Visit to a university robotics group, hand-over note.

They teach and research automatic driving: following paths, mapping rooms and parking. They want an open electric research car, low, without body or seats, driven and steered on all four wheels. The axles must steer singly, opposed or parallel. We would build ten a year.

**What it must do**
- Carry 200 kg, two people or instruments, for two hours on a charge. Their chargers are 48 V.
- Reach 4.5 m/s, and climb a 1 in 10 ramp fully laden.
- Turn within 2 m, measured to the car's centreline.
- Weigh 310 kg with batteries, for their tail lift.
- Pass 1.6 m double doors with the wheels at any angle, and fit a goods lift 2.1 m deep.
- Clear 60 mm door sills when laden. Parked, it must stand steady while people climb on.
- Stop at once for anyone beside it or across the hall. It must then hold on the ramp and keep its steering angle without power. A dead car must still roll by hand.

**What it must take**
- Their laser scanner, with a free view of 180 degrees ahead: 155 wide, 150 deep, 185 high, 4.5 kg, 24 V. It has two M6 holes in each side, 20 mm ahead of its back, 60 and 112 mm up.
- A 19 inch monitor (VESA 100) and a Mini-ITX computer.

It runs in halls, and outdoors in dry weather. Students will rewire it and technicians will mend it with hand tools, so everything should be within reach.

**Money and shop**
Parts and labour should stay under 25,000 euros a car, without the scanner. We are a small builder of special vehicles. There is no money for dies or moulds, and we have one welder.

**Design reasoning**

## What the loads come to

My tally of the pieces is about 353 kg, an estimate until the first car is weighed. With 200 kg aboard that makes 553 kg. The load stands 130 mm behind the middle of the 1,200 mm wheelbase, so the rear axle takes 61 % of it. A rear tyre then bears 353/4 + 200 x 0.61/2 = 149 kg, or 1.46 kN.

On the 1 in 10 ramp, with 2 % rolling resistance, the car needs 553 x 9.81 x 0.12 = 650 N. At a tyre radius of 211 mm that is 34 N m a wheel.

## Four motors rather than two axle drives

One motor an axle would need a differential and two half shafts, with joints that work at 24 degrees of lock while the suspension moves. Four wheel motors need none of that. Each lies on its wheel's axis between the wishbones, and steers and rises with the knuckle.

A 1,200 W, 48 V motor gives 3.8 N m at 3,000 rpm. The two-stage planetary reducer has 3.6 x 3.6 = 13:1. That leaves about 45 N m at the wheel after losses, 90 briefly, at 231 rpm or 5.1 m/s. The reducer is rated for 120 N m.

The tyre's centre lies 59 mm outboard of the wheel bearing's. That bending must not reach the gears, so the hub runs in its own double-row bearing, 30 x 62 x 23.8, and the reducer only turns it through a spline. The knuckle is milled from 7075 aluminium, with bearing seat and reducer pilot bored in one holding. The hub is turned from 42CrMo4.

A spring-applied brake of 6 N m on each motor's tail holds 78 N m at the wheel. Four hold 1.47 kN, and the laden car pulls 0.54 kN on the ramp. A key through the tail cap releases each brake for pushing.

## One jack an axle

Steering one axle by 20 degrees gives a radius of 1,200/tan 20 = 3.3 m, which fails. With opposed axles it is 600/tan 20 = 1.65 m.

A jack at every wheel would mean four jacks, with toe held only by the controls. The cost aim settles it: one ball-screw jack an axle pushes a central bellcrank with two tie rods. Its 100 mm stroke on a 110 mm lever turns the inner wheel about 24 degrees and the outer one about 16.

The worst case is a braked rear wheel dragged round its kingpin, 85 mm inboard of the tyre's centre: 1,460 N x 0.8 x 0.085 = 99 N m. At full lock, two such wheels ask about 1.6 kN of the jack, which gives 2.0. Its no-back brake holds 3 kN without current. The kingpins are upright, so the wheels do not centre themselves and that brake is essential.

## Double wishbones on a module used twice

The wishbones are welded from 19 mm steel tube and turned eyes. The strut acts at 0.63 of the wheel's travel, so its 100 N/mm spring gives 100 x 0.63² = 40 N/mm at the wheel. Payload puts 598 N more on each rear wheel and sinks the rear by about 15 mm of the 48 available; the bumper begins to help at about 25.

The sills set that rate. The module posts are 92 mm up, and I allow 10 mm for the tyres' squash. A 60 N/mm spring would sink by 25 mm and leave 92 - 25 - 10 = 57 mm, 3 too few for a sill. This one leaves 92 - 15 - 10 = 67 mm. It needs 8 mm wire to bear full bump. The price is a harder ride. Alone, the spring would also hang loose after 15 of the 24 mm of droop, so a flat helper spring in line with it takes up the last 5 mm at the strut. The car's own weight closes the helper, which leaves the rate above as it is.

Wishbones, steering and struts hang on one welded module of 31.75 mm steel tube and laser-cut plate. The rear module is the front one turned half round, so one set of jigs serves both. Eight M10 screws and two dowels hold each to the centre frame.

## A narrow spine under a wide deck

Side rails would run into the wheels and wishbones. The lower pivots lie 150 mm from the centreline, which leaves the middle free for two spines of 50.8 x 2 mm tube. Payload, batteries and deck come to about 3.6 kN. Put wholly at the middle of the 1,200 mm wheelbase, they stress the spines to 88 MPa, against 235 for the steel.

Outriggers carry a folded 3 mm aluminium deck, 680 x 1,230 mm. Four screw-down feet steady the parked car. They must rise out of the way for driving, so their outriggers end in a shallow arm, and a raised foot clears the floor by 101 mm.

## Where the batteries go, and what they weigh

Below the deck there is only about 100 mm above the permitted clearance, and the blocks are 138 mm at their thinnest. They stand on the deck instead: three at each side ahead of an aluminium hoop, and two behind it under a hood. Stainless bands hold the lower blocks and the top ones to the hoop.

Eight 12 V, 60 Ah lead blocks hold 5.8 kWh. With 70 % usable, that is 2.0 kW for two hours. Four blocks would save 68 kg and meet the mass target, but give 1.0 kW. Level driving at 4.5 m/s then takes 485 x 9.81 x 0.02 x 4.5 = 0.43 kW at the tyres, or about 0.6 with losses. Brakes, computer, monitor and scanner take another 0.2, which leaves little for ramps, starts and ageing. Lithium cells would also save enough mass, at several times the price. The cost aim has kept lead, and the car is too heavy for it. A 48 V lithium iron phosphate battery with the same 4.0 kWh usable must replace it: about 50 kg at 80 usable Wh/kg, where my tally allows 136 - 43 = 93 kg. Its price, and its match to the chargers and to the motors' peak current, have to be worked out.

## Electronics, leads and stopping

A box across each end holds that axle's amplifiers and control board. Its lid is vented only underneath. Motor and signal leads have slack loops and end in plugs on the box, so a corner can be changed without rewiring. Battery leads of 25 mm² run in a trough under the spines.

Two stop buttons and a radio receiver sit in two closed loops to a safety relay. It drops the main contactor, the brakes' supply and the amplifiers' enable.

The scanner stands on a folded nose. Its scan centre is 938 mm ahead of the car's middle, and the front tyres reach about 830 at full lock.

## Making ten a year

Tube is sawn, sheet laser cut, deburred and folded, and round parts turned. Raw sheet edges would cut the hands of those who rewire and mend the car, so every edge is deburred on both faces before folding. The two terminal guards are printed. Wheels, tyres, struts, ball joints, jacks and drives are bought.

## Assembly and service

The welded frame gets its deck and feet, then the two modules with steering and end boxes. Wishbones, the complete drive units, struts, tie rods and wheels follow. Next come hoop, batteries, bands, leads and hood, then power box, computer, console, monitor and nose. A pin through steering lever and shelf holds each axle straight while toe and encoder are set.

## Check against the brief

- Payload 200 kg: to be tested; of the frame, only the spines are worked out here, and only at rest. Outriggers, modules, hoop and the welds' fatigue must be worked out before release.
- Two hours: to be tested; the sum allows a mean of 2.0 kW.
- Speed: met, 5.1 m/s.
- Ramp: met, 34 of 45 N m a wheel.
- Steering singly, opposed or parallel: met, each axle has its own jack.
- Turning radius: met, 1.65 m by the mean angle and 1.84 m by the inner wheels alone.
- Mass 310 kg: missed, about 353 kg.
- Doors: met, 1.28 m wide straight and about 1.40 m at full lock.
- Lift: met, about 1.85 m long with the rear wheels at lock.
- Sills: met at rest by the sum, and still to be tested in motion. With the feet raised the module posts are lowest, at about 67 mm at the laden rear with the tyres' squash taken off. The 7 mm left over a sill take 7 x 40 = 280 N more a wheel, or about 0.2 g of bounce; the first car must show whether a sill asks for more.
- Steady when parked: to be tested.
- Stopping: to be tested as a chain. From 4.5 m/s on the level, the brakes' 1.47 kN need 553 x 4.5²/(2 x 1,470) = 3.8 m once they grip; the group must say whether that is short enough. Holding on the ramp and holding the steering: met by the ratings above.
- Rolling a dead car: met, by the four brake releases.
- Scanner view, monitor and computer: met, by a scan centre 108 mm ahead of the tyres, VESA 100 holes and Mini-ITX holes.
- 48 V chargers: met in voltage with the lead blocks, 4 x 12 V a string, by a socket on the power box. It is fused at 20 A, so their chargers' current and plug have to be asked for; still open with the lithium battery.
- Reach with hand tools: to be tested.
- Cost: not costed. One module design, two jacks and the absence of dies serve it; the lithium battery works against it. Parts and labour, with our one welder's hours, must be priced before release.

Weak spots: the end boxes have no gaskets, so rain is out. The terminal guards' screws bear on printed plastic, which creeps; they need metal sleeves, which the model lacks so far. Several short screws rely on thread locker. The motor leads have only about 60 mm to spare at full lock and droop, which the first car must prove.

## To be done next

The model that follows does not have the lithium battery or the terminal guards' metal sleeves yet. These, the strength sums and the pricing named above hold up its release.

design.py (build123d, millimetres) builds the pieces and their assembly, and ends with product, the parts list, where each made piece names the folder of its shop programs. Its other words: bodies: what moves as one, the first standing still; joins: how the copies of a body hold; joints: a tree, each at 0 in the pose drawn; flexible: thin and springy; stops: copies that meet at the end of a range; loops: pins that close a linkage; couples: gears, screws, belts and cables; rolls: how it runs on the floor; springs: their two ends; cables: drawn only; order: each copy with the way it comes from, and how far; show: about six seconds of the product at work; along: threaded on before the wire is fixed; bends: pressed aside as the other moves; carries: the load of its use; yearly: how many are made in a year; spec: the ratings, loads, sizes and flows of such a product; drives: what moves each axis; tools: tool points with their payload. Part 1 of 5:

FILE: design.py
"""Electric research car: four wheel motors, two steered double-wishbone axles, eight lead blocks on a low deck.

x runs to the rear, y to the car's right. The rear axle module is the front one turned half round, and so is a module's second corner.
In a module, x runs from its axle toward the deck; in a corner, y runs outboard.
"""

from functools import cache
from math import atan2, cos, degrees, hypot, radians, sin, tan

from build123d import *


X, Y, Z = Vector(1, 0, 0), Vector(0, 1, 0), Vector(0, 0, 1)
SIDES = (1, -1)
UP = (Align.CENTER, Align.CENTER, Align.MIN)
CUT = Mode.SUBTRACT

# Stock sheet and plate
T09, T15, T19, T30, T48, T64, T95, T127, T159 = 0.91, 1.52, 1.9, 3.04, 4.76, 6.35, 9.53, 12.7, 15.88
BEND_R = {T09: 1.5, T15: 2, T19: 2.5, T30: 4, T48: 6}
PITCH = {3: 0.5, 4: 0.7, 5: 0.8, 6: 1, 8: 1.25, 10: 1.5, 12: 1.75, 16: 2}
TAP_DRILL = {4: 3.3, 6: 5, 8: 6.8, 10: 8.5, 12: 10.2, 16: 14}
REAM_DRILL = {6: 5.8, 8: 7.8, 15: 37 / 64 * IN}
CLEAR = {3: 3.4, 4: 4.5, 6: 6.6, 8: 9, 10: 11}
CLINCH_HOLE = {3: 4.2, 4: 5.4, 6: 8.7}
RIVET_HOLE, RIVET_SINK = 9, 10
GROMMET_HOLE, LEAD_HOLE, LEAD_BORE, PANEL_HOLE = 32, 12, 8, 22.3
HEAVY_D, HEAVY_GLAND, SEAL_SQUEEZE = 10, 16, 0.8  # flexible 25 mm2, the thread of its gland, and what a sealing grommet gives in its hole
GLAND_D, GLAND_FLATS, GLAND_H, GLAND_THREAD_L = 12, 15, 22, 8
# Bulkhead connectors: panel thread, its nut's flats, coupling thread and pitch, plug's diameter and length; the signal one is an 8-pole M12, IEC 61076-2-101
CONNECTORS, SOCKET_FACE, SOCKET_TAIL, PLUG_THREAD_L = {"Motor": (25, 30, 18, 1, 30, 58), "Signal": (16, 19, 12, 1, 20, 46.5)}, 4, 15, 8.5

# Axles and wheels
WHEELBASE, TRACK = 1200, 1160
TYRE_R, TYRE_W = 211, 120  # 120/70-10
TREAD_ROWS, TREAD_SKEW, GROOVE_W = 22, 28, 4.5
BEAD_R, BEAD_GRIP, RIM_W, FLANGE_R = 127, 2.6, 89, 139  # rim 3.50 x 10
DISC_Y, DISC_T = 585, 4
WHEEL_PCD = 100  # four M10
AXLE_Z = TYRE_R

# Suspension
POST, POST_WALL = 31.75, 1.5  # the module's tube, which spaces the plates of every fork
KINGPIN_Y, PIVOT_Y = 495, 150
LOWER_Z, UPPER_Z = 124, 316
DROOP, BUMP = -4, 8  # of the arms: 24 down and 48 up at the wheel
ARM_D, ARM_WALL = 19.05, 2
EYE_D, EYE_L, BUSH_D, BUSH_L, BUSH_FLANGE_T, SLEEVE_D = 25, 26.5, 20, 12, 2.2, 16
FORK_HOLE, FORK_PLAY = 10.2, 0.5
SLEEVE_L = POST - FORK_PLAY
UNIT_EYE_L = SLEEVE_L - 0.6
NOSE_W, NOSE_H, NOSE_L, NOSE_Y, NOSE_LEG_X = 63.5, 28.575, 30, 438, 20.5
BALL_SHANK_D, BALL_PITCH, BALL_REACH = 20, 1.5, 55  # M20 x 1.5
STUD_RISE = 26  # ball's centre above its seat on the knuckle
STUD_D, STUD_L, PINCH_DOWN, PINCH_ASIDE, PINCH_W = 15, 20, 10, 10, 32  # the pinch screw lies in the stud's groove
STRUT_FOOT, STRUT_HEAD = (453, 346), (170, 580)
STRUT_D, SHROUD_D, SHROUD_FROM, STRUT_NECK = 44, 48, 142, 26
SPRING_SEAT, PISTON_AT, PISTON_H = 185, 130, 14  # along the strut
SPRING_D, SPRING_WIRE, BUMPER_D, BUMPER_L, BUMPER_SQUEEZE = 43, 8, 22, 40, 15

# Wheel drive
KNUCKLE_Y, KNUCKLE_T, KNUCKLE_W = 476, 64, 120
BEARING_Y, BEARING_D, BEARING_BORE, BEARING_W = 509, 62, 30, 23.8  # 3206
BEARING_SEAT_D = BEARING_D - 0.03  # N7
CLIP_GROOVE_D, CLIP_GROOVE_W = 65, 2.15  # DIN 472, 62 x 2
HUB_Y, HUB_L, HUB_FLANGE_D, HUB_FLANGE_T, HUB_NECK_D, HUB_PILOT_D = 499, 106, 120, 12, 38, 50
HUB_THREAD_L, HUB_RELIEF_W, HUB_RELIEF_D, HUB_PITCH = 10, 3.15, 27.7, 1.5  # M30 x 1.5
HUB_BORE_L, CAP_BORE, CAP_SPIGOT_L, CAP_D, CAP_H, CAP_EYE_D, CAP_EYE_DEEP = 50, 25, 12, 48, 14, 14, 3
SPLINES, HUB_BORE, SPLINE_D, SPLINE_W = 6, 18, 22, 5  # ISO 14, 6 x 18 x 22
REDUCER_L, REDUCER_D, REDUCER_SPIGOT, REDUCER_PCD = 100, 100, 55, 85
SUN_D, PLANET_D = 30, 24  # 20 and 16 teeth of module 1.5 in a ring of 52
STAGE_RATIO = 2 + 2 * PLANET_D / SUN_D
MOTOR_D, MOTOR_L, MOTOR_PCD, MOTOR_SPIGOT, MOTOR_FLANGE_T = 104, 140, 120, 80, 10
BRAKE_D, BRAKE_L, BRAKE_PCD, ENCODER_PITCH = 88, 38, 76, 54
RELEASE_D, RELEASE_L, RELEASE_Z = 10, 9, 17
TAIL_D, TAIL_BORE, TAIL_L, TAIL_END, TAIL_LAP = 96, 91, 68, 3, 10
MOTOR_Y = KNUCKLE_Y - REDUCER_L
BRAKE_Y = MOTOR_Y - MOTOR_L

# Axle module
POST_X, POST_Y, POST_Z = 105, 110, 92
KNEE_Z, RAFTER_LEAN, TOP_Z = 480, 30, 600
TOP_PLATE, TOP_BOLT = (130, 304), (45, 140)
RAIL_Z, OUTER_RAIL_L, OUTER_RAIL_WALL, INNER_RAIL_L = 449, 600, 2.5, 320
RAIL_X, RAIL_FACE = POST_X + POST, POST_X + 1.5 * POST
CHEEK_Y = 118
MODULE_BOLT_X, GUSSET_X, GUSSET_H, MODULE_DOWEL = (-74, -40, 40, 74), 57, 60, (8, 55)

# Steering
SHAFT_X, LEVER_L, JACK_Y, JACK_STROKE = 50, 110, 282, 100
JACK_X = SHAFT_X - LEVER_L
TIE_X, TIE_IN_Y, TIE_OUT_Y, TIE_D, TIE_WALL, ROD_END_OUT = 185, 45, 425, 17.462, 4, 34
ARM_TOP = AXLE_Z + T159 / 2
TIE_Z, TIE_L = ARM_TOP + 11, TIE_OUT_Y - TIE_IN_Y - 2 * ROD_END_OUT
ARM_BOLT_Y, ARM_DOWEL_Y, ARM_DOWEL, ARM_FOOT_T = (486, 530), 508, (6, 16), 34
HOUSING_L, HOUSING_D, HOUSING_FLANGE_D, HOUSING_FLANGE_T, HOUSING_PCD, HOUSING_LIP = 130, 56, 88, 10, 73, 4
SMALL_BEARING_D, SHAFT_D, SMALL_BEARING_W = 47, 25, 12  # 6005
SMALL_GROOVE_D, SMALL_GROOVE_W = 49.5, 1.85  # DIN 472, 47 x 1.75
SPACER_L, SPACER_D, SPACER_BORE, SPACER_PILOT_D, SPACER_PILOT_L = 96, 32, 25.275, 41.275, 20
COLLAR_D, COLLAR_T, STUB_D, STUB_L, STUB_FLAT, FLAT_L = 30, 4, 10, 14, 4, 12
RIG_PIN_D, RIG_PIN_R = 6, 55  # a pin through lever and shelf holds the axle straight while toe and encoder are set
BOSS_D, BOSS_SEAT_D, BOSS_NECK_D, BOSS_NECK_L, INNER_RING_D = 43, 38, 36, 8, 32
CRANK_Z, LEVER_Z = ARM_TOP - T127, RAIL_Z - T95 / 2
TOP_BEARING_Z = (ARM_TOP + LEVER_Z + SPACER_L) / 2  # crank and lever have like bosses
LOW_BEARING_Z = TOP_BEARING_Z - SPACER_L - SMALL_BEARING_W
HOUSING_Z = LOW_BEARING_Z - HOUSING_LIP
SHELF_Z = HOUSING_Z + HOUSING_L - HOUSING_FLANGE_T - T64
SHAFT_Z, SHAFT_KEY_AT = CRANK_Z + 1, 30
SHAFT_KEY_W, SHAFT_KEY_H, SHAFT_KEY_L, SHAFT_KEY_DEEP, SHAFT_KEY_RISE = 8, 7, 50, 4, 3.3  # DIN 6885
BRIDGE_Z, BRIDGE_Y, BRIDGE_BOLT_Y, ANGLE_PCD = 506, 62, 78, 48

# Deck and centre frame
DECK_L, DECK_W, DECK_Z, DECK_EDGE, MAT_X, MAT_T = 680, 1230, 188, 52, -80, 2
FRAME_Z = DECK_Z - T30
SPINE, SPINE_WALL, SPINE_Y, SPINE_FROM, SPINE_TO = 50.8, 2, 60, -800, 710
RIGGER, RIGGER_WALL, RIGGER_TO = SPINE, 1.5, 600
RIGGER_FROM = SPINE_Y + SPINE / 2
TROUGH_W, TROUGH_H, TROUGH_L = 84, 20, 620
DECK_SCREW_Y = (172, 580)
FRAME_NUT_D, STAND_NUT_D = 19.05, 23.812
STAND_X, STAND_Y, STAND_CLEAR = (-260, 180), 535, 23
STAND_ARM_H, STAND_ARM_WALL, STAND_ARM_FROM, STEM_HOLE = 25.4, 2, 500, 18  # a shallow end on the outrigger lets the foot rise behind the deck's edge
STAND_RIGGER_TO = STAND_ARM_FROM - T30
LASHING_Y, LASHING_D = (200, 360, 520), 16
FOOT_D, FOOT_NECK_D, FOOT_H, FOOT_SOLE = 80, 60, 58, 10
FOOT_BORE, FOOT_FLOOR, FOOT_WASHER_T, STEM_L, STAND_NUT_L, STAND_THREAD_L = 28, 18, 3, 140, 63, 32
STAND_LIFT = FRAME_Z - STAND_NUT_L - STAND_CLEAR - FOOT_FLOOR - FOOT_WASHER_T

# Batteries and their hoop
BATTERY_L, BATTERY_W, BATTERY_H, POLE_IN, POLE_Y, POLE_H = 229, 138, 205, 24, 42, 4  # group 22NF
HOOP, HOOP_WALL, HOOP_X, HOOP_Y, HOOP_KNEE_Z, LOW_BAR_Z = 25.4, 2, -75, 497, 530, 262
HOOP_FACE, HOOP_BACK, HOOP_TOP_Z, MID_BAR_Z = HOOP_X - HOOP / 2, HOOP_X + HOOP / 2, TOP_Z - HOOP / 2, RAIL_Z + POST / 2 - HOOP / 2
HOOP_TOP_Y = HOOP_Y - (HOOP_TOP_Z - HOOP_KNEE_Z)
HOOP_BOLT_X, HOOP_BOLT_Y = -48, (420, 470)
LEG_Y, LEG_BOLT = 171, 14
PAIR_Y, UPPER_Y, BUFFER_T, BAND_H, BAND_PLAY, BAND_TAB = 343, 354, 20, 25, 1.5, 11
LOW_BAND_BOLT, TOP_BAND_BOLT = HOOP_Y - PAIR_Y, HOOP_Y - UPPER_Y
UPPER_X = HOOP_FACE - BUFFER_T - BATTERY_W / 2
PAD_T = 2
STACK_Z, CLAMP_Z = DECK_Z + 2 * BATTERY_H + PAD_T, TOP_Z + T64
FOAM, FOAM_GAP, FOAM_IN = (60, 22, 10), CLAMP_Z - STACK_Z, 38  # squeezed by about a third, these strips take up the blocks' tolerance
CLAMP_Y, CLAMP_BOLT, CLAMP_TOP = 295, 55, CLAMP_Z + T48
MIDDLE_BOLT, MIDDLE_REACH, LEAD_CLIP_Y, LEAD_CLIP_EYE = 45, 110, 330, (15, 7)
GUARD_L, GUARD_W, GUARD_H, GUARD_WALL, GUARD_BOLT = 228, 54, CLAMP_TOP - STACK_Z + 15, 2.4, 22
GUARD_X = UPPER_X - POLE_Y
HOOD_FROM, HOOD_TO, HOOD_W, HOOD_H, HOOD_SKIRT, HOOD_FOOT, HOOD_BOLT_Y, DROP_X, LANE_PITCH = 80, 230, 296, 250, 50, 24, 110, 218, HEAVY_D + 1
STOP_BOX_X = -108

# Cases: length, width, depth
END_BOX, POWER_BOX, COMPUTER_BOX = (600, 130, 70), (320, 194, 80), (420, 410, 80)
LIP, LID_SCREW_Z = 22, 14
END_BOLTS, POWER_BOLTS = (-176, -128, 128, 176), (-100, 0, 100)
COMPUTER_X, MOUNT_Y, MOUNT_H = -268, 140, 20
MOUNT_X = (RAIL_X - WHEELBASE / 2, HOOP_X)
COMPUTER_Z = RAIL_Z + POST / 2 + MOUNT_H
BOARD, BOARD_AT, BOARD_HOLES, STANDOFF_H = (124, 90, 1.6), (55, 0), (114, 80), 8
MAINBOARD, MAINBOARD_CORNER, MAINBOARD_Z, PCB_T = 170, (COMPUTER_BOX[0] / 2 - T15 - 2, 40), 14, 1.6  # its ports face the rear
MAINBOARD_HOLES = [(MAINBOARD_CORNER[0] - v, MAINBOARD_CORNER[1] - u) for u, v in ((6.35, 10.16), (163.83, 33.02), (6.35, 165.1), (163.83, 165.1))]  # Mini-ITX
SHIELD = (158.75, 44.45)  # ATX I/O aperture
PORT_Y, PORT_Z, PORT_PITCH, PORT_DEEP = MAINBOARD_CORNER[1] - 13.87 - SHIELD[0] / 2, MAINBOARD_Z + PCB_T - 3.81 + SHIELD[1] / 2, 25, 8
PORTS = [PORT_Y + (k - 2.5) * PORT_PITCH for k in range(6)]
VIDEO_Y, VIDEO_Z, VIDEO_SCREW, VIDEO_POST_H = -160, 60, 12.5, 5  # D-sub, shell E
FAN_Y, FAN_Z, FAN_PITCH = 80, 42, 50
CAN_X, BUS_X, LEAD_Y, RESISTOR_X = 136, -35, 38, -40
END_SOCKETS = {name: [(-s * x, -LEAD_Y) for s in SIDES] for name, x in (("Motor", 146), ("Signal", 178))}
VENT, VENT_PITCH, VENT_Z = (4.5, 34), 8, 43
POWER_PANEL, WALL_HOLE_Z, ENTRY, ENTRY_AT = (-62, -5, 52), 42, (114, 40), (-31, 39)

# Units on two ears: body along the ears, across, high
EAR, EAR_T = 7, 3.5
UNITS = {"Wheel amplifier": (86, 100, 64), "Steering amplifier": (86, 50, 40), "Converter 24 V": (88, 60, 34), "Converter 12 V": (88, 60, 34), "Safety relay": (30, 60, 58),
         "Fuse block": (70, 60, 66), "Contactor": (56, 50, 50), "Disk": (100, 70, 14), "Computer supply": (130, 60, 32), "Stop box": (72, 72, 46), "Radio stop": (44, 30, 84),
         "Joystick base": (46, 46, 10), "Radio modem": (120, 70, 34), "Inertial unit": (56, 56, 42), "Bus block": (24, 28, 60), "Shunt regulator": (38, 30, 30), "Brake resistor": (52, 82, 40)}
AMPLIFIER_X, AMPLIFIER_BASE, AMPLIFIER_LEDGE, AMPLIFIER_SOCKETS = 240, 26, 33, (-30, 0, 30)
END_UNITS = [("Wheel amplifier", -AMPLIFIER_X, 0), ("Wheel amplifier", AMPLIFIER_X, 0), ("Steering amplifier", -92, 0)]
BUS_UNITS = [("Bus block", BUS_X, 0), ("Shunt regulator", -153, 40)]
POWER_UNITS = [("Converter 24 V", -92, 58), ("Converter 12 V", 28, 58), ("Safety relay", 121, 60), ("Fuse block", 55, -41), ("Contactor", -52, -38)]
COMPUTER_UNITS = [("Disk", -70, -90), ("Computer supply", -70, 70)]
CONSOLE_UNITS = [("Radio stop", -556, 78), ("Joystick base", -546, -72)]
TRAY_UNITS = [("Radio modem", 0, -20), ("Inertial unit", 0, -205)]

# Nose, console and monitor
NOSE_FROM, NOSE_TO, NOSE_TRAY_W, NOSE_TRAY_Z, NOSE_EDGE, NOSE_BOLT_X = -938, -730, 300, FRAME_Z + T48, 32, (-785, -745)
PYLON_Z, PYLON_TOP, PYLON_FOOT, PYLON_BOLT_X, PYLON_BOLT_Y = 380, 96, 52, -904, (-115, 0, 115)
SCANNER_X, SCANNER_Z, SCANNER_D, SCANNER_W, SCANNER_H = -866, 390, 150, 155, 185
SCANNER_BOLT_X, SCANNER_BOLT_Z, YOKE_W = -20, (60, 112), SCANNER_W + 0.1 + 2 * T30
BRACKET_BOLT_X, BRACKET_BOLT_Y = (-910, -854), 58
KEYBOARD, KEYBOARD_X, KEY_PITCH, KEYBOARD_BOLT, CONSOLE_BOLT_Y = (456, 176, 18), -282, 19, 150, 108
MONITOR, SCREEN, MONITOR_AT, MONITOR_TILT, VESA = (440, 356, 52), (376, 296), (503, 728), 24, 100  # VESA 100
TRAY, TRAY_X = (120, 540, 20), 682


# Features

def at(origin, z=Z, x=None):
    """The place at origin whose own z and x point those ways."""
    return Plane(origin, x_dir=x or (Y if abs(Vector(z).X) > 0.9 else X), z_dir=z).location


def polar(radius, angle):
    return radius * cos(radians(angle)), radius * sin(radians(angle))


def bolt_circle(d, count, start=0):
    return [polar(d / 2, start + 360 * k / count) for k in range(count)]


def corners(length, width, centre=(0, 0)):
    return [(centre[0] + a * length / 2, centre[1] + b * width / 2) for a in SIDES for b in SIDES]


def outline(points, plane=Plane.XY):
    """A closed sketch through points (u, v) or (u, v, corner radius)."""
    with BuildSketch(plane) as sketch:
        with BuildLine():
            Polyline([p[:2] for p in points], close=True)
        make_face()
        for u, v, radius in (p for p in points if len(p) == 3):
            fillet(sketch.vertices().sort_by_distance((u, v, 0))[0], radius)
    return sketch.sketch


def both_sides(points):
    """Half an outline and its mirror image across u."""
    return [*points, *[(p[0], -p[1], *p[2:]) for p in reversed(points)]]


def plate(points, thick, plane=Plane.XY, mode=Mode.ADD):
    extrude(outline(points, plane), thick, dir=plane.z_dir, mode=mode)


def turned(profile, mode=Mode.ADD):
    """Revolves a profile of (radius, z) about z."""
    revolve(outline(profile, Plane.XZ), Axis.Z, mode=mode)


def disc(d, z0, z1, spots=((0, 0),), mode=Mode.ADD):
    with Locations([(x, y, min(z0, z1)) for x, y in spots]):
        Cylinder(d / 2, abs(z1 - z0), align=UP, mode=mode)


def block(length, width, z0, z1, spots=((0, 0),), r=0, mode=Mode.ADD):
    with BuildSketch(Plane.XY.offset(z0)) as sketch:
        with Locations(list(spots)):
            RectangleRounded(length, width, r) if r else Rectangle(length, width)
    extrude(sketch.sketch, z1 - z0, dir=Z, mode=mode)


def pegs(d, length, spots, way, mode=Mode.ADD):
    with Locations([at(spot, way) for spot in spots]):
        Cylinder(d / 2, length, align=UP, mode=mode)


def hexagon(flats, z0, z1, mode=Mode.ADD):
    plate(bolt_circle(flats / cos(radians(30)), 6), z1 - z0, Plane.XY.offset(z0), mode)


def folded(path, thick, plane, start, end):
    """Sheet that follows path with its metal to the left, bent at each corner, from start to end along the plane's normal."""
    points = [Vector(p) for p in path]
    lefts = [Z.cross(b - a).normalized() for a, b in zip(points, points[1:])]
    near, far = [], []
    for point, before, after in zip(points, [lefts[0], *lefts], [*lefts, lefts[-1]]):
        inner, turn = point + (before + after) * (thick / (1 + before.dot(after))), before.cross(after).Z
        radii = [] if abs(turn) < 1e-6 else [BEND_R[thick] + thick, BEND_R[thick]][:: 1 if turn > 0 else -1]
        near.append((point.X, point.Y, *radii[:1]))
        far.append((inner.X, inner.Y, *radii[1:]))
    plate(near + far[::-1], end - start, plane.offset(start))


def channel(width, legs, thick, plane, start, end):
    folded([(-width / 2, legs[0]), (-width / 2, 0), (width / 2, 0), (width / 2, legs[1])], thick, plane, start, end)


def pan(length, width, ends, sides, thick):
    """A tray on z = 0 with four flanges and open corners."""
    x, y = length / 2 - BEND_R[thick] - thick, width / 2 - BEND_R[thick] - thick
    channel(length, ends, thick, Plane.XZ, 1 - y, y - 1)
    channel(width, sides, thick, Plane.YZ, 1 - x, x - 1)


def closed_pan(length, width, end, side, thick):
    """A tray whose end walls lap over the ends of its sides, with a small relief where the bends meet."""
    pan(length, width, (end, end), (side, side), thick)
    low, x, y = BEND_R[thick] + thick + 0.5, length / 2 - thick - 0.5, width / 2 - 0.2
    for s in SIDES:
        plate([(-y, low), (y, low), (y, end, 1.5), (-y, end, 1.5)], thick, Plane.YZ.offset(s * (length - thick) / 2 - thick / 2))
        block(2 * x, thick, low, side, [(0, s * (width - thick) / 2)])


def square_tube(size, wall, start, end, mitres=(0, 0)):
    """Along z; a mitre lengthens the side toward +x at the end, and shortens it at the start."""
    block(size, size, start - size, end + size, r=wall + 0.5)
    block(size - 2 * wall, size - 2 * wall, start - size, end + size, r=0.5, mode=CUT)
    for z, mitre, keep in zip((start, end), mitres, (Keep.TOP, Keep.BOTTOM)):
        split(bisect_by=Plane((0, 0, z), z_dir=(-sin(radians(mitre)), 0, cos(radians(mitre)))), keep=keep)


def holes(spots, way, d, depth, **more):
    return [{"at": tuple(spot), "along": tuple(way), "d": d, "depth": depth, **more} for spot in spots]


def tapped(spots, way, thread, depth):
    return holes(spots, way, TAP_DRILL[thread], depth + 3 * PITCH[thread], tap=thread, tap_depth=depth)


def rivet_holes(spots, way):
    return holes(spots, way, RIVET_HOLE, 6, countersink=RIVET_SINK)


def reamed(spots, way, d, depth, **more):
    return holes(spots, way, REAM_DRILL[d], depth, ream=d, **more)


def fork_holes(spots, thick):
    """Drilled in line through the welded fork."""
    return holes([(x, y, thick) for x, y in spots], -Z, FORK_HOLE, thick + 1)


def drill(table):
    """Cuts a table of holes, each with its drill point, thread and countersink."""
    tools = []
    for h in table:
        core, depth = h.get("ream", h["d"]) / 2, h["depth"]
        wall = h["tap"] / 2 if "tap" in h else core
        sink = h["countersink"] / 2 - wall if "countersink" in h else 0
        mouth = [(wall + sink, 0), (wall, sink)] if sink else [(wall, 0)]
        thread = [(wall, h["tap_depth"]), (core, h["tap_depth"])] if "tap" in h else []
        shape = outline([(0, 0), *mouth, *thread, (core, depth), (0, depth + 0.6 * core)], Plane.XZ)
        tools.append(Plane(h["at"], z_dir=h["along"]).location * revolve(shape, Axis.Z, mode=Mode.PRIVATE))
    add(tools, mode=CUT)


def ears(name, x=0, y=0, turn=0):
    """The two screws of a unit that stands at x, y."""
    return [(x + u, y + v) for u, v in bolt_circle(UNITS[name][0] + 2 * EAR, 2, turn)]


def all_ears(units, turn=0):
    return [spot for unit in units for spot in ears(*unit, turn)]


def unit_case(name, high=None):
    length, width, height = UNITS[name]
    block(length + 4 * EAR, width, 0, EAR_T, r=4)
    block(length, width, EAR_T, high or height, r=4)
    disc(CLEAR[4], 0, EAR_T, ears(name), CUT)


# Centre frame and deck

SPINE_NUT_X = [s * WHEELBASE / 2 + x for s in (-1, 1) for x in MODULE_BOLT_X]
SPINE_TUBE = (SPINE, SPINE_WALL, SPINE_FROM, SPINE_TO)
SPINE_HOLES = holes([(0, SPINE / 2, x) for x in SPINE_NUT_X], -Y, FRAME_NUT_D, SPINE + 2) + rivet_holes([(0, SPINE / 2, x) for x in NOSE_BOLT_X], -Y)
SPINE_DOWEL_HOLES = reamed([(0, SPINE / 2, s * WHEELBASE / 2) for s in SIDES], -Y, MODULE_DOWEL[0], SPINE + 3)
RIGGER_TUBE = (RIGGER, RIGGER_WALL, RIGGER_FROM, RIGGER_TO)
STAND_RIGGER_TUBE = (RIGGER, RIGGER_WALL, RIGGER_FROM, STAND_RIGGER_TO)
STAND_RIGGER_HOLES = rivet_holes([(0, RIGGER / 2, DECK_SCREW_Y[0])], -Y)
STAND_ARM_HOLES = holes([(0, STAND_ARM_H / 2, STAND_Y)], -Y, 24, STAND_ARM_H + 2) + rivet_holes([(0, STAND_ARM_H / 2, DECK_SCREW_Y[1])], -Y)
HOOP_RIGGER_HOLES = rivet_holes([(0, RIGGER / 2, y) for y in (LEG_Y - LEG_BOLT, LEG_Y + LEG_BOLT, *HOOP_BOLT_Y)], -Y)
SPINE_TIE_TUBE = (RIGGER, RIGGER_WALL, SPINE / 2 - SPINE_Y, SPINE_Y - SPINE / 2)
SPINE_TIE_HOLES = holes([(0, -RIGGER / 2, 0)], Y, 4, 4)  # vent


@cache
def make_spine():
    with BuildPart() as spine:
        square_tube(*SPINE_TUBE)
        drill(SPINE_HOLES + SPINE_DOWEL_HOLES)
    return spine.part


@cache
def make_stand_outrigger():
    with BuildPart() as rigger:
        square_tube(*STAND_RIGGER_TUBE)
        drill(STAND_RIGGER_HOLES)
    return rigger.part


@cache
def make_outrigger_cap():
    """Closes the stand outrigger, and leads the thrust of the stand arm's lower wall into its sides."""
    with BuildPart() as cap:
        block(RIGGER, RIGGER, 0, T30, r=RIGGER_WALL + 0.5)
    return cap.part


@cache
def make_stand_arm():
    with BuildPart() as arm:
        block(RIGGER, STAND_ARM_H, STAND_ARM_FROM, RIGGER_TO, r=STAND_ARM_WALL + 0.5)
        block(RIGGER - 2 * STAND_ARM_WALL, STAND_ARM_H - 2 * STAND_ARM_WALL, STAND_ARM_FROM, RIGGER_TO, r=0.5, mode=CUT)
        drill(STAND_ARM_HOLES)
    return arm.part


@cache
def make_hoop_outrigger():
    with BuildPart() as rigger:
        square_tube(*RIGGER_TUBE)
        drill(HOOP_RIGGER_HOLES)
    return rigger.part


@cache
def make_spine_tie():
    with BuildPart() as tie:
        square_tube(*SPINE_TIE_TUBE)
        drill(SPINE_TIE_HOLES)
    return tie.part


@cache
def make_cable_trough():
    with BuildPart() as trough:
        channel(TROUGH_W, (TROUGH_H, TROUGH_H), T15, Plane.YZ, -TROUGH_L / 2, TROUGH_L / 2)
        block(8, 4, 0, T15, [(x * (TROUGH_L - 40) / 4, s * 30) for x in range(-2, 3) for s in SIDES], r=1.5, mode=CUT)  # for cable ties
    return trough.part


FRAME_NUT_HOLES = tapped([(0, 0, SPINE)], -Z, 10, 22)
STAND_NUT_HOLES = tapped([(0, 0, 0)], Z, 16, STAND_THREAD_L + 5) + holes([(0, 0, STAND_NUT_L)], -Z, 17, STAND_NUT_L - STAND_THREAD_L)


@cache
def make_frame_boss():
    with BuildPart() as boss:
        disc(FRAME_NUT_D, 0, SPINE)
        drill(FRAME_NUT_HOLES)
    return boss.part


@cache
def make_stand_boss():
    with BuildPart() as boss:
        disc(STAND_NUT_D, 0, STAND_NUT_L)
        drill(STAND_NUT_HOLES)
    return boss.part


STANDS = [(x, s * STAND_Y) for x in STAND_X for s in SIDES]
DECK_SCREWS = [(x, s * y) for x in STAND_X for s in SIDES for y in DECK_SCREW_Y]
HOOP_BOLTS = [(HOOP_BOLT_X, s * y) for s in SIDES for y in HOOP_BOLT_Y]
LEG_BOLTS = [(HOOP_BOLT_X, s * LEG_Y + t * LEG_BOLT) for s in SIDES for t in SIDES]
HOOD_BOLTS = [(HOOD_TO + HOOD_FOOT - 10, s * HOOD_BOLT_Y) for s in SIDES]
DROPS = [(DROP_X, s * 1.5 * LANE_PITCH) for s in SIDES]


@cache
def make_deck():
    """Built face down."""
    with BuildPart() as deck:
        closed_pan(DECK_L, DECK_W, DECK_EDGE, DECK_EDGE, T30)
        block(20, 2 * RIGGER_FROM + 12, 0, DECK_EDGE, [(s * DECK_L / 2, 0) for s in SIDES], mode=CUT)  # the spines pass here
        disc(CLEAR[6], 0, T30, DECK_SCREWS + HOOP_BOLTS + LEG_BOLTS, CUT)
        disc(STEM_HOLE, 0, T30, STANDS, CUT)
        disc(CLINCH_HOLE[6], 0, T30, HOOD_BOLTS, CUT)
        disc(HEAVY_GLAND + 0.3, 0, T30, DROPS, CUT)
        pegs(LASHING_D, T30, [(DECK_L / 2, s * y, DECK_EDGE / 2) for s in SIDES for y in LASHING_Y], -X, CUT)  # straps run from here over the load to the hoop
    return deck.part


@cache
def make_deck_mat():
    edge, rear, notch_x, notch_y = DECK_W / 2 - 10, DECK_L / 2 - 8, HOOP_BOLT_X + 14, HOOP_Y + 20
    with BuildPart() as mat:
        plate(both_sides([(rear, edge, 4), (MAT_X, edge, 4), (MAT_X, notch_y), (notch_x, notch_y, 4), (notch_x, HOOD_W / 2 + 2, 4), (HOOD_TO + HOOD_FOOT + 2, HOOD_W / 2 + 2, 4)]), MAT_T)
        disc(14, 0, MAT_T, [p for p in DECK_SCREWS if p[0] > 0], CUT)
        disc(STEM_HOLE, 0, MAT_T, [p for p in STANDS if p[0] > 0], CUT)
    return mat.part


FOOT_PROFILE = [(FOOT_D / 2 - 1, 0), (FOOT_D / 2, 1), (FOOT_D / 2, FOOT_SOLE), (FOOT_NECK_D / 2, FOOT_SOLE + 8), (FOOT_NECK_D / 2, FOOT_H - 3), (FOOT_NECK_D / 2 - 3, FOOT_H)]
FOOT_CUP = [(FOOT_BORE / 2 + 1, FOOT_H), (FOOT_BORE / 2, FOOT_H - 1), (FOOT_BORE / 2, FOOT_FLOOR)]
FOOT_HOLES = tapped([(0, 0, 0)], Z, 16, FOOT_FLOOR + 5)


@cache
def make_stand_foot():
    """Screwed up, its cup takes the frame's boss and jams on a rubber washer."""
    with BuildPart() as foot:
        turned([(0, 0), *FOOT_PROFILE, *FOOT_CUP, (0, FOOT_FLOOR)])
        drill(FOOT_HOLES)
    return foot.part


# Battery hoop and clamps

HOOP_POST_TUBE = (HOOP, HOOP_WALL, DECK_Z + T48, HOOP_KNEE_Z, (0, 22.5))
HOOP_POST_HOLES = rivet_holes([(0, HOOP / 2, z) for z in (LOW_BAR_Z, MID_BAR_Z)], -Y)
HOOP_KNEE_TUBE = (HOOP, HOOP_WALL, 0, (HOOP_TOP_Z - HOOP_KNEE_Z) / cos(radians(45)), (-22.5, 22.5))
HOOP_TOP_TUBE = (HOOP, HOOP_WALL, -HOOP_TOP_Y, HOOP_TOP_Y, (-22.5, 22.5))
HOOP_BAR_TUBE = (HOOP, HOOP_WALL, HOOP / 2 - HOOP_Y, HOOP_Y - HOOP / 2)
HOOP_LEG_TUBE = (HOOP, HOOP_WALL, DECK_Z + T64, LOW_BAR_Z - HOOP / 2)
HOOP_LEG_HOLES = holes([(0, HOOP / 2, DECK_Z + 30)], -Y, 4, 4)  # vent
CLAMP_NUTS = [s * CLAMP_Y + t * CLAMP_BOLT for s in SIDES for t in SIDES]
TOP_NUTS = CLAMP_NUTS + [s * CONSOLE_BOLT_Y for s in SIDES]
HOOP_TOP_HOLES = rivet_holes([(HOOP / 2, 0, y) for y in TOP_NUTS], -X) + holes([(HOOP / 2, 0, s * MOUNT_Y) for s in SIDES], -X, 8, HOOP + 2)  # the key's way to the computer's rear screws
LOW_BAR_HOLES = rivet_holes([(0, -HOOP / 2, s * (PAIR_Y - LOW_BAND_BOLT)) for s in SIDES], Y) + rivet_holes([(0, HOOP / 2, s * LOW_BAND_BOLT) for s in SIDES], -Y)
MID_BAR_HOLES = (rivet_holes([(0, -HOOP / 2, s * (UPPER_Y - TOP_BAND_BOLT)) for s in SIDES], Y) + rivet_holes([(HOOP / 2, 0, s * MOUNT_Y) for s in SIDES], -X)
                 + rivet_holes([(0, HOOP / 2, s * y) for y in (MIDDLE_BOLT, LEAD_CLIP_Y) for s in SIDES], -Y))


@cache
def make_right_hoop_post():
    with BuildPart() as post:
        square_tube(*HOOP_POST_TUBE)
        drill(HOOP_POST_HOLES)
    return post.part


@cache
def make_left_hoop_post():
    with BuildPart() as post:
        add(make_right_hoop_post())
        mirror(about=Plane.XZ, mode=Mode.REPLACE)
    return post.part


@cache
def make_hoop_knee():
    with BuildPart() as knee:
        square_tube(*HOOP_KNEE_TUBE)
    return knee.part


@cache
def make_hoop_top():
    with BuildPart() as bar:
        square_tube(*HOOP_TOP_TUBE)
        drill(HOOP_TOP_HOLES)
    return bar.part


@cache
def make_hoop_low_bar():
    with BuildPart() as bar:
        square_tube(*HOOP_BAR_TUBE)
        drill(LOW_BAR_HOLES)
    return bar.part


@cache
def make_hoop_mid_bar():
    with BuildPart() as bar:
        square_tube(*HOOP_BAR_TUBE)
        drill(MID_BAR_HOLES)
    return bar.part


@cache
def make_hoop_sole():
    x0, x1, y0, y1 = -HOOP / 2, HOOP_BOLT_X - HOOP_X + 12, HOOP_BOLT_Y[0] - HOOP_Y - 14, HOOP / 2 + 5
    with BuildPart() as sole:
        plate([(x0, y0, 3), (x1, y0, 3), (x1, y1, 16), (x0, y1, 3)], T48)
        disc(CLEAR[6], 0, T48, [(HOOP_BOLT_X - HOOP_X, y - HOOP_Y) for y in HOOP_BOLT_Y], CUT)
    return sole.part


@cache
def make_hoop_leg():
    """Props the low bar where three bands pull on it."""
    with BuildPart() as leg:
        square_tube(*HOOP_LEG_TUBE)
        drill(HOOP_LEG_HOLES)
    return leg.part


@cache
def make_leg_sole():
    bolt_x, half = HOOP_BOLT_X - HOOP_X, LEG_BOLT + 12
    with BuildPart() as sole:
        plate(both_sides([(bolt_x + 12, half, 4), (-HOOP, half, 4)]), T64)
        disc(CLEAR[6], 0, T64, [(bolt_x, s * LEG_BOLT) for s in SIDES], CUT)
    return sole.part


def battery_band(width, depth, bolt):
    """A strip round the blocks, its two tabs on x = 0."""
    x, y = -depth - FOAM_GAP, width / 2 + BAND_PLAY
    with BuildPart() as band:
        folded([(0, -bolt - BAND_TAB), (0, -y), (x, -y), (x, y), (0, y), (0, bolt + BAND_TAB)], T15, Plane.XY, -BAND_H / 2, BAND_H / 2)
        pegs(CLEAR[6], T15, [(0, s * bolt, 0) for s in SIDES], -X, CUT)
    return band.part


@cache
def make_lower_band():
    return battery_band(2 * BATTERY_W, BATTERY_L, LOW_BAND_BOLT)


@cache
def make_upper_band():
    return battery_band(BATTERY_L, BATTERY_W + BUFFER_T, TOP_BAND_BOLT)


def band_washer(width, bolt):
    """Backs a band's tab right up to its bend."""
    with BuildPart() as washer:
        plate(both_sides([(BAND_TAB, BAND_H / 2, 2), (width / 2 + BAND_PLAY + T15 + BEND_R[T15] - bolt, BAND_H / 2, 2)]), T30)
        disc(CLEAR[6], 0, T30, mode=CUT)
    return washer.part


@cache
def make_lower_band_washer():
    return band_washer(2 * BATTERY_W, LOW_BAND_BOLT)


@cache
def make_upper_band_washer():
    return band_washer(BATTERY_L, TOP_BAND_BOLT)


@cache
def make_battery_pad():
    with BuildPart() as pad:
        block(BATTERY_W - 6, BATTERY_L - 6, 0, PAD_T, r=5)
    return pad.part


@cache
def make_battery_buffer():
    with BuildPart() as buffer:
        block(180, HOOP - 3, 0, BUFFER_T, r=3)
    return buffer.part


@cache
def make_clamp_spacer():
    with BuildPart() as spacer:
        block(HOOP, 2 * CLAMP_BOLT + 24, 0, T64, r=4)
        disc(CLEAR[6], 0, T64, [(0, s * CLAMP_BOLT) for s in SIDES], CUT)
    return spacer.part


CLAMP_HOLES = tapped([(x, y, T48) for x, y in [(GUARD_X, s * GUARD_BOLT) for s in SIDES] + ears("Stop box", STOP_BOX_X)], -Z, 4, T48 + 2)


@cache
def make_battery_clamp():
    rear, wing = HOOP_X + 20, CLAMP_BOLT + 12
    with BuildPart() as clamp:
        plate(both_sides([(rear, wing, 4), (HOOP_FACE, wing, 4), (HOOP_FACE, 37, 4), (GUARD_X - GUARD_W / 2 + 4, 37, 4)]), T48)
        disc(CLEAR[6], 0, T48, [(HOOP_X, s * CLAMP_BOLT) for s in SIDES], CUT)
        drill(CLAMP_HOLES)
    return clamp.part


@cache
def make_middle_clamp():
    """Holds the two middle blocks down."""
    drop = MID_BAR_Z - DECK_Z - BATTERY_H - FOAM_GAP
    with BuildPart() as clamp:
        folded([(-MIDDLE_REACH, -drop), (0, -drop), (0, HOOP / 2)], T30, Plane.XZ, -MIDDLE_BOLT - 15, MIDDLE_BOLT + 15)
        pegs(CLEAR[6], T30, [(0, s * MIDDLE_BOLT, 0) for s in SIDES], -X, CUT)
    return clamp.part


HOOD_FRONT = HOOP_BACK + T30
HOOD_HOLES = holes([(HOOD_FRONT, s * MIDDLE_BOLT, MID_BAR_Z - DECK_Z) for s in SIDES], X, CLEAR[6], T30 + 1) + holes([(x, y, 0) for x, y in HOOD_BOLTS], Z, CLEAR[6], T30 + 1)


@cache
def make_battery_hood():
    """Keeps load and sitters off the middle blocks' poles and leads. Stands on z = 0, x as in the car."""
    front, top, relief = HOOD_FRONT, HOOD_H + T30, BEND_R[T30] + T30 + 1
    half, tongue = HOOD_W / 2 - relief, MIDDLE_BOLT + 15
    with BuildPart() as hood:
        folded([(front, MID_BAR_Z + HOOP / 2 - DECK_Z), (front, HOOD_H), (HOOD_TO, HOOD_H), (HOOD_TO, 0), (HOOD_TO + HOOD_FOOT, 0)], T30, Plane.XZ, -half, half)
        for s in SIDES:  # the top narrows to a tongue under the middle clamp's screws
            plate([(front, s * tongue), (0, s * tongue), (HOOD_FROM - 10, s * half), (front, s * half)], 40, Plane.XY.offset(HOOD_H - 1), CUT)
        channel(HOOD_W, (HOOD_SKIRT, HOOD_SKIRT), T30, Plane((0, 0, top), x_dir=-Y, z_dir=X), HOOD_FROM, HOOD_TO - relief)
        channel(HOOD_W, (HOOD_SKIRT, HOOD_SKIRT), T30, Plane((HOOD_TO + T30, 0, 0), x_dir=Y, z_dir=Z), 10, top - HOOD_SKIRT - 1)
        drill(HOOD_HOLES)
    return hood.part


@cache
def make_terminal_guard():
    screws = [(0, CLAMP_Y - UPPER_Y + s * GUARD_BOLT) for s in SIDES]
    with BuildPart() as guard:
        block(GUARD_W, GUARD_L, 0.5, GUARD_H, r=6)
        chamfer(guard.edges().group_by(Axis.Z)[-1], 1.5)
        block(GUARD_W - 2 * GUARD_WALL, GUARD_L - 2 * GUARD_WALL, 0, GUARD_H - 3, r=4, mode=CUT)
        disc(14, CLAMP_TOP - STACK_Z, GUARD_H - 3, screws)
        disc(CLEAR[4], 0, GUARD_H, screws, CUT)
        block(GUARD_W, 76, 0, CLAMP_TOP - STACK_Z + 0.4, [(0, CLAMP_Y - UPPER_Y)], mode=CUT)  # over the clamp
        block(GUARD_W, 18, 0, 17, [(0, BATTERY_L / 2 - POLE_IN)], mode=CUT)  # the lead's way out
    return guard.part


# Axle module frame

POST_TUBE = (POST, POST_WALL, POST_Z, KNEE_Z, (0, RAFTER_LEAN / 2))
RAFTER_TUBE = (POST, POST_WALL, 0, (TOP_Z - T30 - KNEE_Z) / cos(radians(RAFTER_LEAN)), (-RAFTER_LEAN / 2, -RAFTER_LEAN))
OUTER_RAIL_TUBE = (POST, OUTER_RAIL_WALL, -OUTER_RAIL_L / 2, OUTER_RAIL_L / 2)
INNER_RAIL_TUBE = (POST, POST_WALL, -INNER_RAIL_L / 2, INNER_RAIL_L / 2)
OUTER_RAIL_HOLES = rivet_holes([(0, -POST / 2, y) for y in END_BOLTS], Y) + holes([(0, -POST / 2, -x) for x, _ in ears("Bus block", BUS_X)], Y, 10, 6)
INNER_RAIL_HOLES = rivet_holes([(0, POST / 2, y) for y in POWER_BOLTS], -Y) + rivet_holes([(POST / 2, 0, s * MOUNT_Y) for s in SIDES], -X)
PIVOT_PLATE_HOLES = fork_holes([(0, s * PIVOT_Y) for s in SIDES], T30)
STRUT_PLATE_HOLES = fork_holes([(0, s * STRUT_HEAD[0]) for s in SIDES], T30)
JACK_LUG_HOLES = fork_holes([(0, 0)], T30)
CHEEK_HOLES = holes([(0, SPINE_Y, FRAME_Z)], Z, MODULE_DOWEL[0] + 0.1, T30 + 1)  # drilled after welding, square to the pivots
MODULE_BOLTS = [(x, s * SPINE_Y) for s in SIDES for x in MODULE_BOLT_X]
FRONT_STOP = (MODULE_BOLT_X[1], -SPINE_Y)
HOUSING_BOLTS = [(SHAFT_X + x, s * y) for x, y in (polar(HOUSING_PCD / 2, angle) for angle in (45, 120)) for s in SIDES]
BRIDGE_BOLTS = [(SHAFT_X, s * BRIDGE_BOLT_Y) for s in SIDES]


@cache
def make_module_post():
    with BuildPart() as post:
        square_tube(*POST_TUBE)
    return post.part


@cache
def make_module_rafter():
    with BuildPart() as rafter:
        square_tube(*RAFTER_TUBE)
    return rafter.part


@cache
def make_outer_rail():
    with BuildPart() as rail:
        square_tube(*OUTER_RAIL_TUBE)
        drill(OUTER_RAIL_HOLES)
    return rail.part


@cache
def make_inner_rail():
    with BuildPart() as rail:
        square_tube(*INNER_RAIL_TUBE)
        drill(INNER_RAIL_HOLES)
    return rail.part


@cache
def make_pivot_plate():
    """Two of them, one on each face of the posts, form the forks of a left and a right wishbone."""
    end, dip = PIVOT_Y + 16, RIGGER_FROM + 4
    with BuildPart() as fork:
        plate(both_sides([(-28, PIVOT_Y - 16, 10), (-12, end, 10), (16, end, 14), (16, dip + 4), (4, dip)]), T30)
        drill(PIVOT_PLATE_HOLES)
    return fork.part


@cache
def make_strut_plate():
    end = STRUT_HEAD[0] + 16
    with BuildPart() as fork:
        plate(both_sides([(-36, 70, 20), (-16, POST_Y + 20, 20), (-16, end, 14), (TOP_Z - T30 - STRUT_HEAD[1], end, 14)]), T30)
        drill(STRUT_PLATE_HOLES)
    return fork.part


@cache
def make_top_plate():
    with BuildPart() as top:
        block(*TOP_PLATE, 0, T30, r=8)
        disc(CLINCH_HOLE[6], 0, T30, corners(2 * TOP_BOLT[0], 2 * TOP_BOLT[1]), CUT)
        for d, screws in ((PANEL_HOLE, MODULE_BOLTS), (12, HOUSING_BOLTS + BRIDGE_BOLTS)):  # the driver's ways; one takes the front stop button afterwards
            disc(d, 0, T30, [(x, y) for x, y in screws if abs(x) < TOP_PLATE[0] / 2], CUT)
        block(2 * COLLAR_D + 4, COLLAR_D + 4, 0, T30, [(SHAFT_X + COLLAR_D / 2, 0)], r=COLLAR_D / 2, mode=CUT)  # the steering shaft goes in here
    return top.part


@cache
def make_module_cheek():
    """Its lower flange is bolted onto a spine; the upper one carries the steering shelf."""
    half = POST_X - POST / 2
    with BuildPart() as cheek:
        folded([(SPINE_Y - 22, FRAME_Z), (CHEEK_Y, FRAME_Z), (CHEEK_Y, SHELF_Z), (CHEEK_Y - 25, SHELF_Z)], T30, Plane.YZ, -half, half)
        block(10, 20, UPPER_Z - 30, UPPER_Z + 18, [(s * half, CHEEK_Y) for s in SIDES], mode=CUT)  # round the pivot plates
        disc(CLEAR[10], FRAME_Z, FRAME_Z + T30, [(x, SPINE_Y) for x in MODULE_BOLT_X], CUT)
        drill(CHEEK_HOLES)
    return cheek.part


@cache
def make_cheek_gusset():
    """Stiffens the flange from which the spine hangs."""
    toe, heel = SPINE_Y - 18, CHEEK_Y - T30
    with BuildPart() as gusset:
        plate([(toe, 0), (heel - 6, 0), (heel, 6), (heel, GUSSET_H), (heel - 8, GUSSET_H), (toe, 8)], T30)
    return gusset.part


RESISTOR_BOLTS = ears("Brake resistor", RESISTOR_X, 0, 90)
SHELF_HOLES = (tapped([(x, y, T64) for x, y in HOUSING_BOLTS + BRIDGE_BOLTS], -Z, 6, T64 + 3) + tapped([(x, y, T64) for x, y in RESISTOR_BOLTS], -Z, 4, T64 + 2)
               + reamed([(SHAFT_X - RIG_PIN_R, 0, T64)], -Z, RIG_PIN_D, T64 + 3))


@cache
def make_steering_shelf():
    side, end = CHEEK_Y - 14, POST_X - POST / 2 - 6
    with BuildPart() as shelf:
        plate(both_sides([(SHAFT_X + 48, 50, 10), (end, 80, 10), (end, side, 4), (-end, side, 4)]), T64)
        disc(HOUSING_D + 0.3, 0, T64, [(SHAFT_X, 0)], CUT)
        disc(18, 0, T64, MODULE_BOLTS, CUT)  # the driver's way to the module bolts
        block(20, 18, 0, T64, [(MODULE_BOLT_X[0] - 10, s * SPINE_Y) for s in SIDES], mode=CUT)
        drill(SHELF_HOLES)
    return shelf.part


@cache
def make_jack_lug():
    root = -RAIL_X - JACK_X - 10
    with BuildPart() as lug:
        plate([(15, -15, 12), (15, 15, 12), (root, 15, 3), (root, -60, 3), (root + 26, -60, 6), (-36, -15, 20)], T30)
        drill(JACK_LUG_HOLES)
    return lug.part


# Wishbones

ARM_RUN, ARM_SPREAD = NOSE_Y - PIVOT_Y - EYE_D / 2, POST_X - NOSE_LEG_X
ARM_L, ARM_ANGLE, ARM_FROM = hypot(ARM_RUN, ARM_SPREAD), degrees(atan2(ARM_SPREAD, ARM_RUN)), -4
ARM_NOTCH = Rot(0, ARM_ANGLE, 0) * Pos(0, 0, -EYE_D / 2)  # the eye's middle; its axis is this place's x
ARM_HOLES = holes([(ARM_D / 2, 0, z) for z in (25, ARM_L - 25)], -X, 4, 5)  # vent and drain for welding and plating, on the neutral axis
NOSE_HOLES = holes([(0, 0, NOSE_L)], -Z, BALL_SHANK_D - BALL_PITCH, NOSE_L + 9, tap=BALL_SHANK_D, tap_depth=NOSE_L + 4, pitch=BALL_PITCH)
STRUT_LUG_HOLES = fork_holes([(0, 0)], T48)

@cache
def make_arm_tube():
    with BuildPart() as tube:
        disc(ARM_D, ARM_FROM, ARM_L + ARM_D)
        disc(ARM_D - 2 * ARM_WALL, ARM_FROM, ARM_L + ARM_D, mode=CUT)
        split(bisect_by=Plane(Pos(0, 0, ARM_L) * Rot(0, ARM_ANGLE, 0)), keep=Keep.BOTTOM)
        with Locations(ARM_NOTCH):
            Cylinder(EYE_D / 2, 2 * EYE_L, rotation=(0, 90, 0), mode=CUT)
        drill(ARM_HOLES)
    return tube.part


@cache
def make_arm_eye():
    r, bore = EYE_D / 2, BUSH_D / 2
    with BuildPart() as eye:
        turned([(bore, 0), (r, 0), (r, EYE_L - 0.5), (r - 0.5, EYE_L), (bore + 0.5, EYE_L), (bore, EYE_L - 0.5)])
    return eye.part


@cache
def make_arm_nose():
    with BuildPart() as nose:
        block(NOSE_W, NOSE_H, 0, NOSE_L)
        drill(NOSE_HOLES)
    return nose.part


@cache
def make_strut_lug():
    root = UPPER_Z + NOSE_H / 2 - STRUT_FOOT[1]
    with BuildPart() as lug:
        plate(both_sides([(root, 14), (14, 14, 13)]), T48)
        drill(STRUT_LUG_HOLES)
    return lug.part


# Knuckle and hub

KNUCKLE_TOP, KNUCKLE_BOTTOM = UPPER_Z - STUD_RISE - AXLE_Z, LOWER_Z + STUD_RISE - AXLE_Z
KNUCKLE_OUTLINE = [(x, y, 8) for y, x in both_sides([(KNUCKLE_BOTTOM, 24), (-25, KNUCKLE_W / 2), (25, KNUCKLE_W / 2), (KNUCKLE_TOP, 20)])]
STUD_Z, KNUCKLE_ENDS = KINGPIN_Y - KNUCKLE_Y, ((KNUCKLE_BOTTOM, -1), (KNUCKLE_TOP, 1))
KNUCKLE_HOLES = ([h for y, s in KNUCKLE_ENDS for h in reamed([(0, y, STUD_Z)], Y * -s, STUD_D, STUD_L + 2, countersink=STUD_D + 1.5)]
                 + [h for s in SIDES for h in tapped([(s * KNUCKLE_W / 2, 0, y - KNUCKLE_Y) for y in ARM_BOLT_Y], X * -s, 8, 18)]
                 + [h for s in SIDES for h in reamed([(s * KNUCKLE_W / 2, 0, ARM_DOWEL_Y - KNUCKLE_Y)], X * -s, ARM_DOWEL[0], 11, countersink=7)])
PINCHES, PINCH_HOLE, SPOT_D = [(y - s * PINCH_DOWN, STUD_Z - PINCH_ASIDE) for y, s in KNUCKLE_ENDS], 8.4, 19.05
SLITS, SLIT_SAW_D, SLIT_W = [(y + s * 8, -14) for y, s in KNUCKLE_ENDS], 80, 2
SEAT_Z = BEARING_Y - KNUCKLE_Y
REDUCER_BOLTS = bolt_circle(REDUCER_PCD, 4, 45)
WHEEL_BOLTS = bolt_circle(WHEEL_PCD, 4)


@cache
def make_knuckle():
    """z is the wheel's axis, outboard from the reducer's face. The steering arm fits either side."""
    with BuildPart() as knuckle:
        plate(KNUCKLE_OUTLINE, KNUCKLE_T)
        disc(REDUCER_SPIGOT, 0, SEAT_Z, mode=CUT)
        disc(BEARING_SEAT_D, SEAT_Z, KNUCKLE_T, mode=CUT)
        mouths = knuckle.edges().filter_by(GeomType.CIRCLE).filter_by(lambda e: e.radius > 20).sort_by(Axis.Z)
        chamfer([mouths[0], mouths[-1]], 0.6)
        disc(CLIP_GROOVE_D, SEAT_Z + BEARING_W, SEAT_Z + BEARING_W + CLIP_GROOVE_W, mode=CUT)
        disc(CLEAR[8], 0, KNUCKLE_T, REDUCER_BOLTS, CUT)
        drill(KNUCKLE_HOLES)
        for side in SIDES:  # seats for the pinch screws' heads and nuts
            with BuildSketch(Plane.YZ.offset(side * PINCH_W / 2)):
                with Locations([(y + s * SPOT_D / 2, z - SPOT_D / 2) for (y, z), (_, s) in zip(PINCHES, KNUCKLE_ENDS)]):
                    RectangleRounded(2 * SPOT_D, 2 * SPOT_D, SPOT_D / 2)
            extrude(amount=side * KNUCKLE_W / 2, mode=CUT)
        pegs(PINCH_HOLE, PINCH_W, [(-PINCH_W / 2, y, z) for y, z in PINCHES], X, CUT)
        pegs(SLIT_SAW_D, SLIT_W, [(-SLIT_W / 2, y, z) for y, z in SLITS], X, CUT)
    return knuckle.part


HUB_SHOULDER, HUB_FACE, HUB_SEAT_R, HUB_ACCESS_D = BEARING_Y + BEARING_W - HUB_Y, DISC_Y - HUB_Y, (BEARING_BORE + 0.01) / 2, 15
HUB_BACK = HUB_FACE - HUB_FLANGE_T
HUB_SPINDLE = [(BEARING_BORE / 2 - 1, 0), (BEARING_BORE / 2, 1), (BEARING_BORE / 2, HUB_THREAD_L + 1), (HUB_SEAT_R, HUB_THREAD_L + 2), (HUB_SEAT_R, HUB_SHOULDER), (HUB_NECK_D / 2, HUB_SHOULDER),
               (HUB_NECK_D / 2, HUB_BACK - 7), (HUB_NECK_D / 2 + 7, HUB_BACK), (HUB_FLANGE_D / 2 - 1, HUB_BACK), (HUB_FLANGE_D / 2, HUB_BACK + 1)]
HUB_PILOT = [(HUB_FLANGE_D / 2, HUB_FACE - 1), (HUB_FLANGE_D / 2 - 1, HUB_FACE), (HUB_PILOT_D / 2, HUB_FACE), (HUB_PILOT_D / 2, HUB_L - 1), (HUB_PILOT_D / 2 - 1, HUB_L)]


def spline(play=0):
    with BuildSketch() as sketch:
        with PolarLocations(SPLINE_D / 2, SPLINES):
            Rectangle(SPLINE_D / 2, SPLINE_W - play)
        Circle(SPLINE_D / 2 - 5 * play, mode=Mode.INTERSECT)
        Circle((HUB_BORE - play) / 2)
    return sketch.sketch


@cache
def make_hub():
    with BuildPart() as hub:
        turned([(HUB_BORE / 2, 0.5), (HUB_BORE / 2 + 0.5, 0), *HUB_SPINDLE, *HUB_PILOT, (CAP_BORE / 2 + 0.5, HUB_L), (CAP_BORE / 2, HUB_L - 0.5), (CAP_BORE / 2, HUB_BORE_L), (HUB_BORE / 2, HUB_BORE_L)])
        turned([(HUB_RELIEF_D / 2, HUB_THREAD_L), (HUB_NECK_D / 2, HUB_THREAD_L), (HUB_NECK_D / 2, HUB_THREAD_L + HUB_RELIEF_W), (HUB_RELIEF_D / 2, HUB_THREAD_L + HUB_RELIEF_W)], CUT)
        extrude(spline(), HUB_L, mode=CUT)
        disc(10, HUB_BACK, HUB_FACE, WHEEL_BOLTS, CUT)
        disc(HUB_ACCESS_D, HUB_BACK, HUB_FACE, REDUCER_BOLTS, CUT)  # the reducer's screws go in through these
    return hub.part


CAP_SPIGOT_R = (CAP_BORE + 0.07) / 2
CAP_SPIGOT = [(CAP_SPIGOT_R - 0.6, -CAP_SPIGOT_L), (CAP_SPIGOT_R, 1.5 - CAP_SPIGOT_L), (CAP_SPIGOT_R, 0), (CAP_D / 2, 0)]
CAP_CROWN = [(CAP_D / 2, 3), (CAP_D / 2 - 7, CAP_H - 2), (CAP_D / 4, CAP_H)]


@cache
def make_hub_cap():
    with BuildPart() as cap:
        turned([(0, -CAP_SPIGOT_L), *CAP_SPIGOT, *CAP_CROWN, (0, CAP_H)])
        disc(CAP_EYE_D, CAP_H - CAP_EYE_DEEP, CAP_H, mode=CUT)
    return cap.part


TAIL_SCREWS = bolt_circle(2, 3, 60)
TAIL_LEAD_Z, TAIL_KEY_Z = TAIL_LAP + BRAKE_L + 8, TAIL_LAP + RELEASE_Z
TAIL_HOLES = ([h for x, y in TAIL_SCREWS for h in holes([(x * TAIL_D / 2, y * TAIL_D / 2, TAIL_LAP / 2)], (-x, -y, 0), CLEAR[4], 5)]
              + holes([(TAIL_D / 2, 0, TAIL_LEAD_Z)], -X, LEAD_HOLE, 6) + holes([(-TAIL_D / 2, 0, TAIL_KEY_Z)], X, LEAD_HOLE, 6))  # the lead, and the key for the brake's release


@cache
def make_tail_cap():
    """Over brake and encoder."""
    r, bore = TAIL_D / 2, TAIL_BORE / 2
    with BuildPart() as cap:
        turned([(bore, 0.5), (bore + 0.5, 0), (r, 0), (r, TAIL_L - 2), (r - 2, TAIL_L), (0, TAIL_L), (0, TAIL_L - TAIL_END), (bore, TAIL_L - TAIL_END)])
        drill(TAIL_HOLES)
    return cap.part


# Steering

ARM_TIP = (TIE_X, TIE_OUT_Y - KINGPIN_Y)
STEERING_ARM_HOLES = tapped([(*ARM_TIP, T159)], -Z, 12, T159 + 4) + holes([(KNUCKLE_W / 2, y - KINGPIN_Y, T159 / 2) for y in ARM_BOLT_Y], X, 8.4, ARM_FOOT_T + 1)
STEERING_ARM_HOLES += reamed([(KNUCKLE_W / 2, ARM_DOWEL_Y - KINGPIN_Y, T159 / 2)], X, ARM_DOWEL[0], 11, countersink=7)
CRANK_HOLES = tapped([(TIE_X - SHAFT_X, s * TIE_IN_Y, T127) for s in SIDES], -Z, 12, T127 + 4)
LEVER_HOLES = holes([(-LEVER_L, 0, T95)], -Z, 9.7, T95 + 3, ream=10) + reamed([(-RIG_PIN_R, 0, T95)], -Z, RIG_PIN_D, T95 + 3)
TIE_HOLES = tapped([(0, 0, 0)], Z, 12, 28) + [h | {"hand": "left"} for h in tapped([(0, 0, TIE_L)], -Z, 12, 28)]
TIE_HOLES += holes([(TIE_D / 2, 0, TIE_L - 70)], -X, 5, TIE_D + 2)  # a tommy bar sets the toe
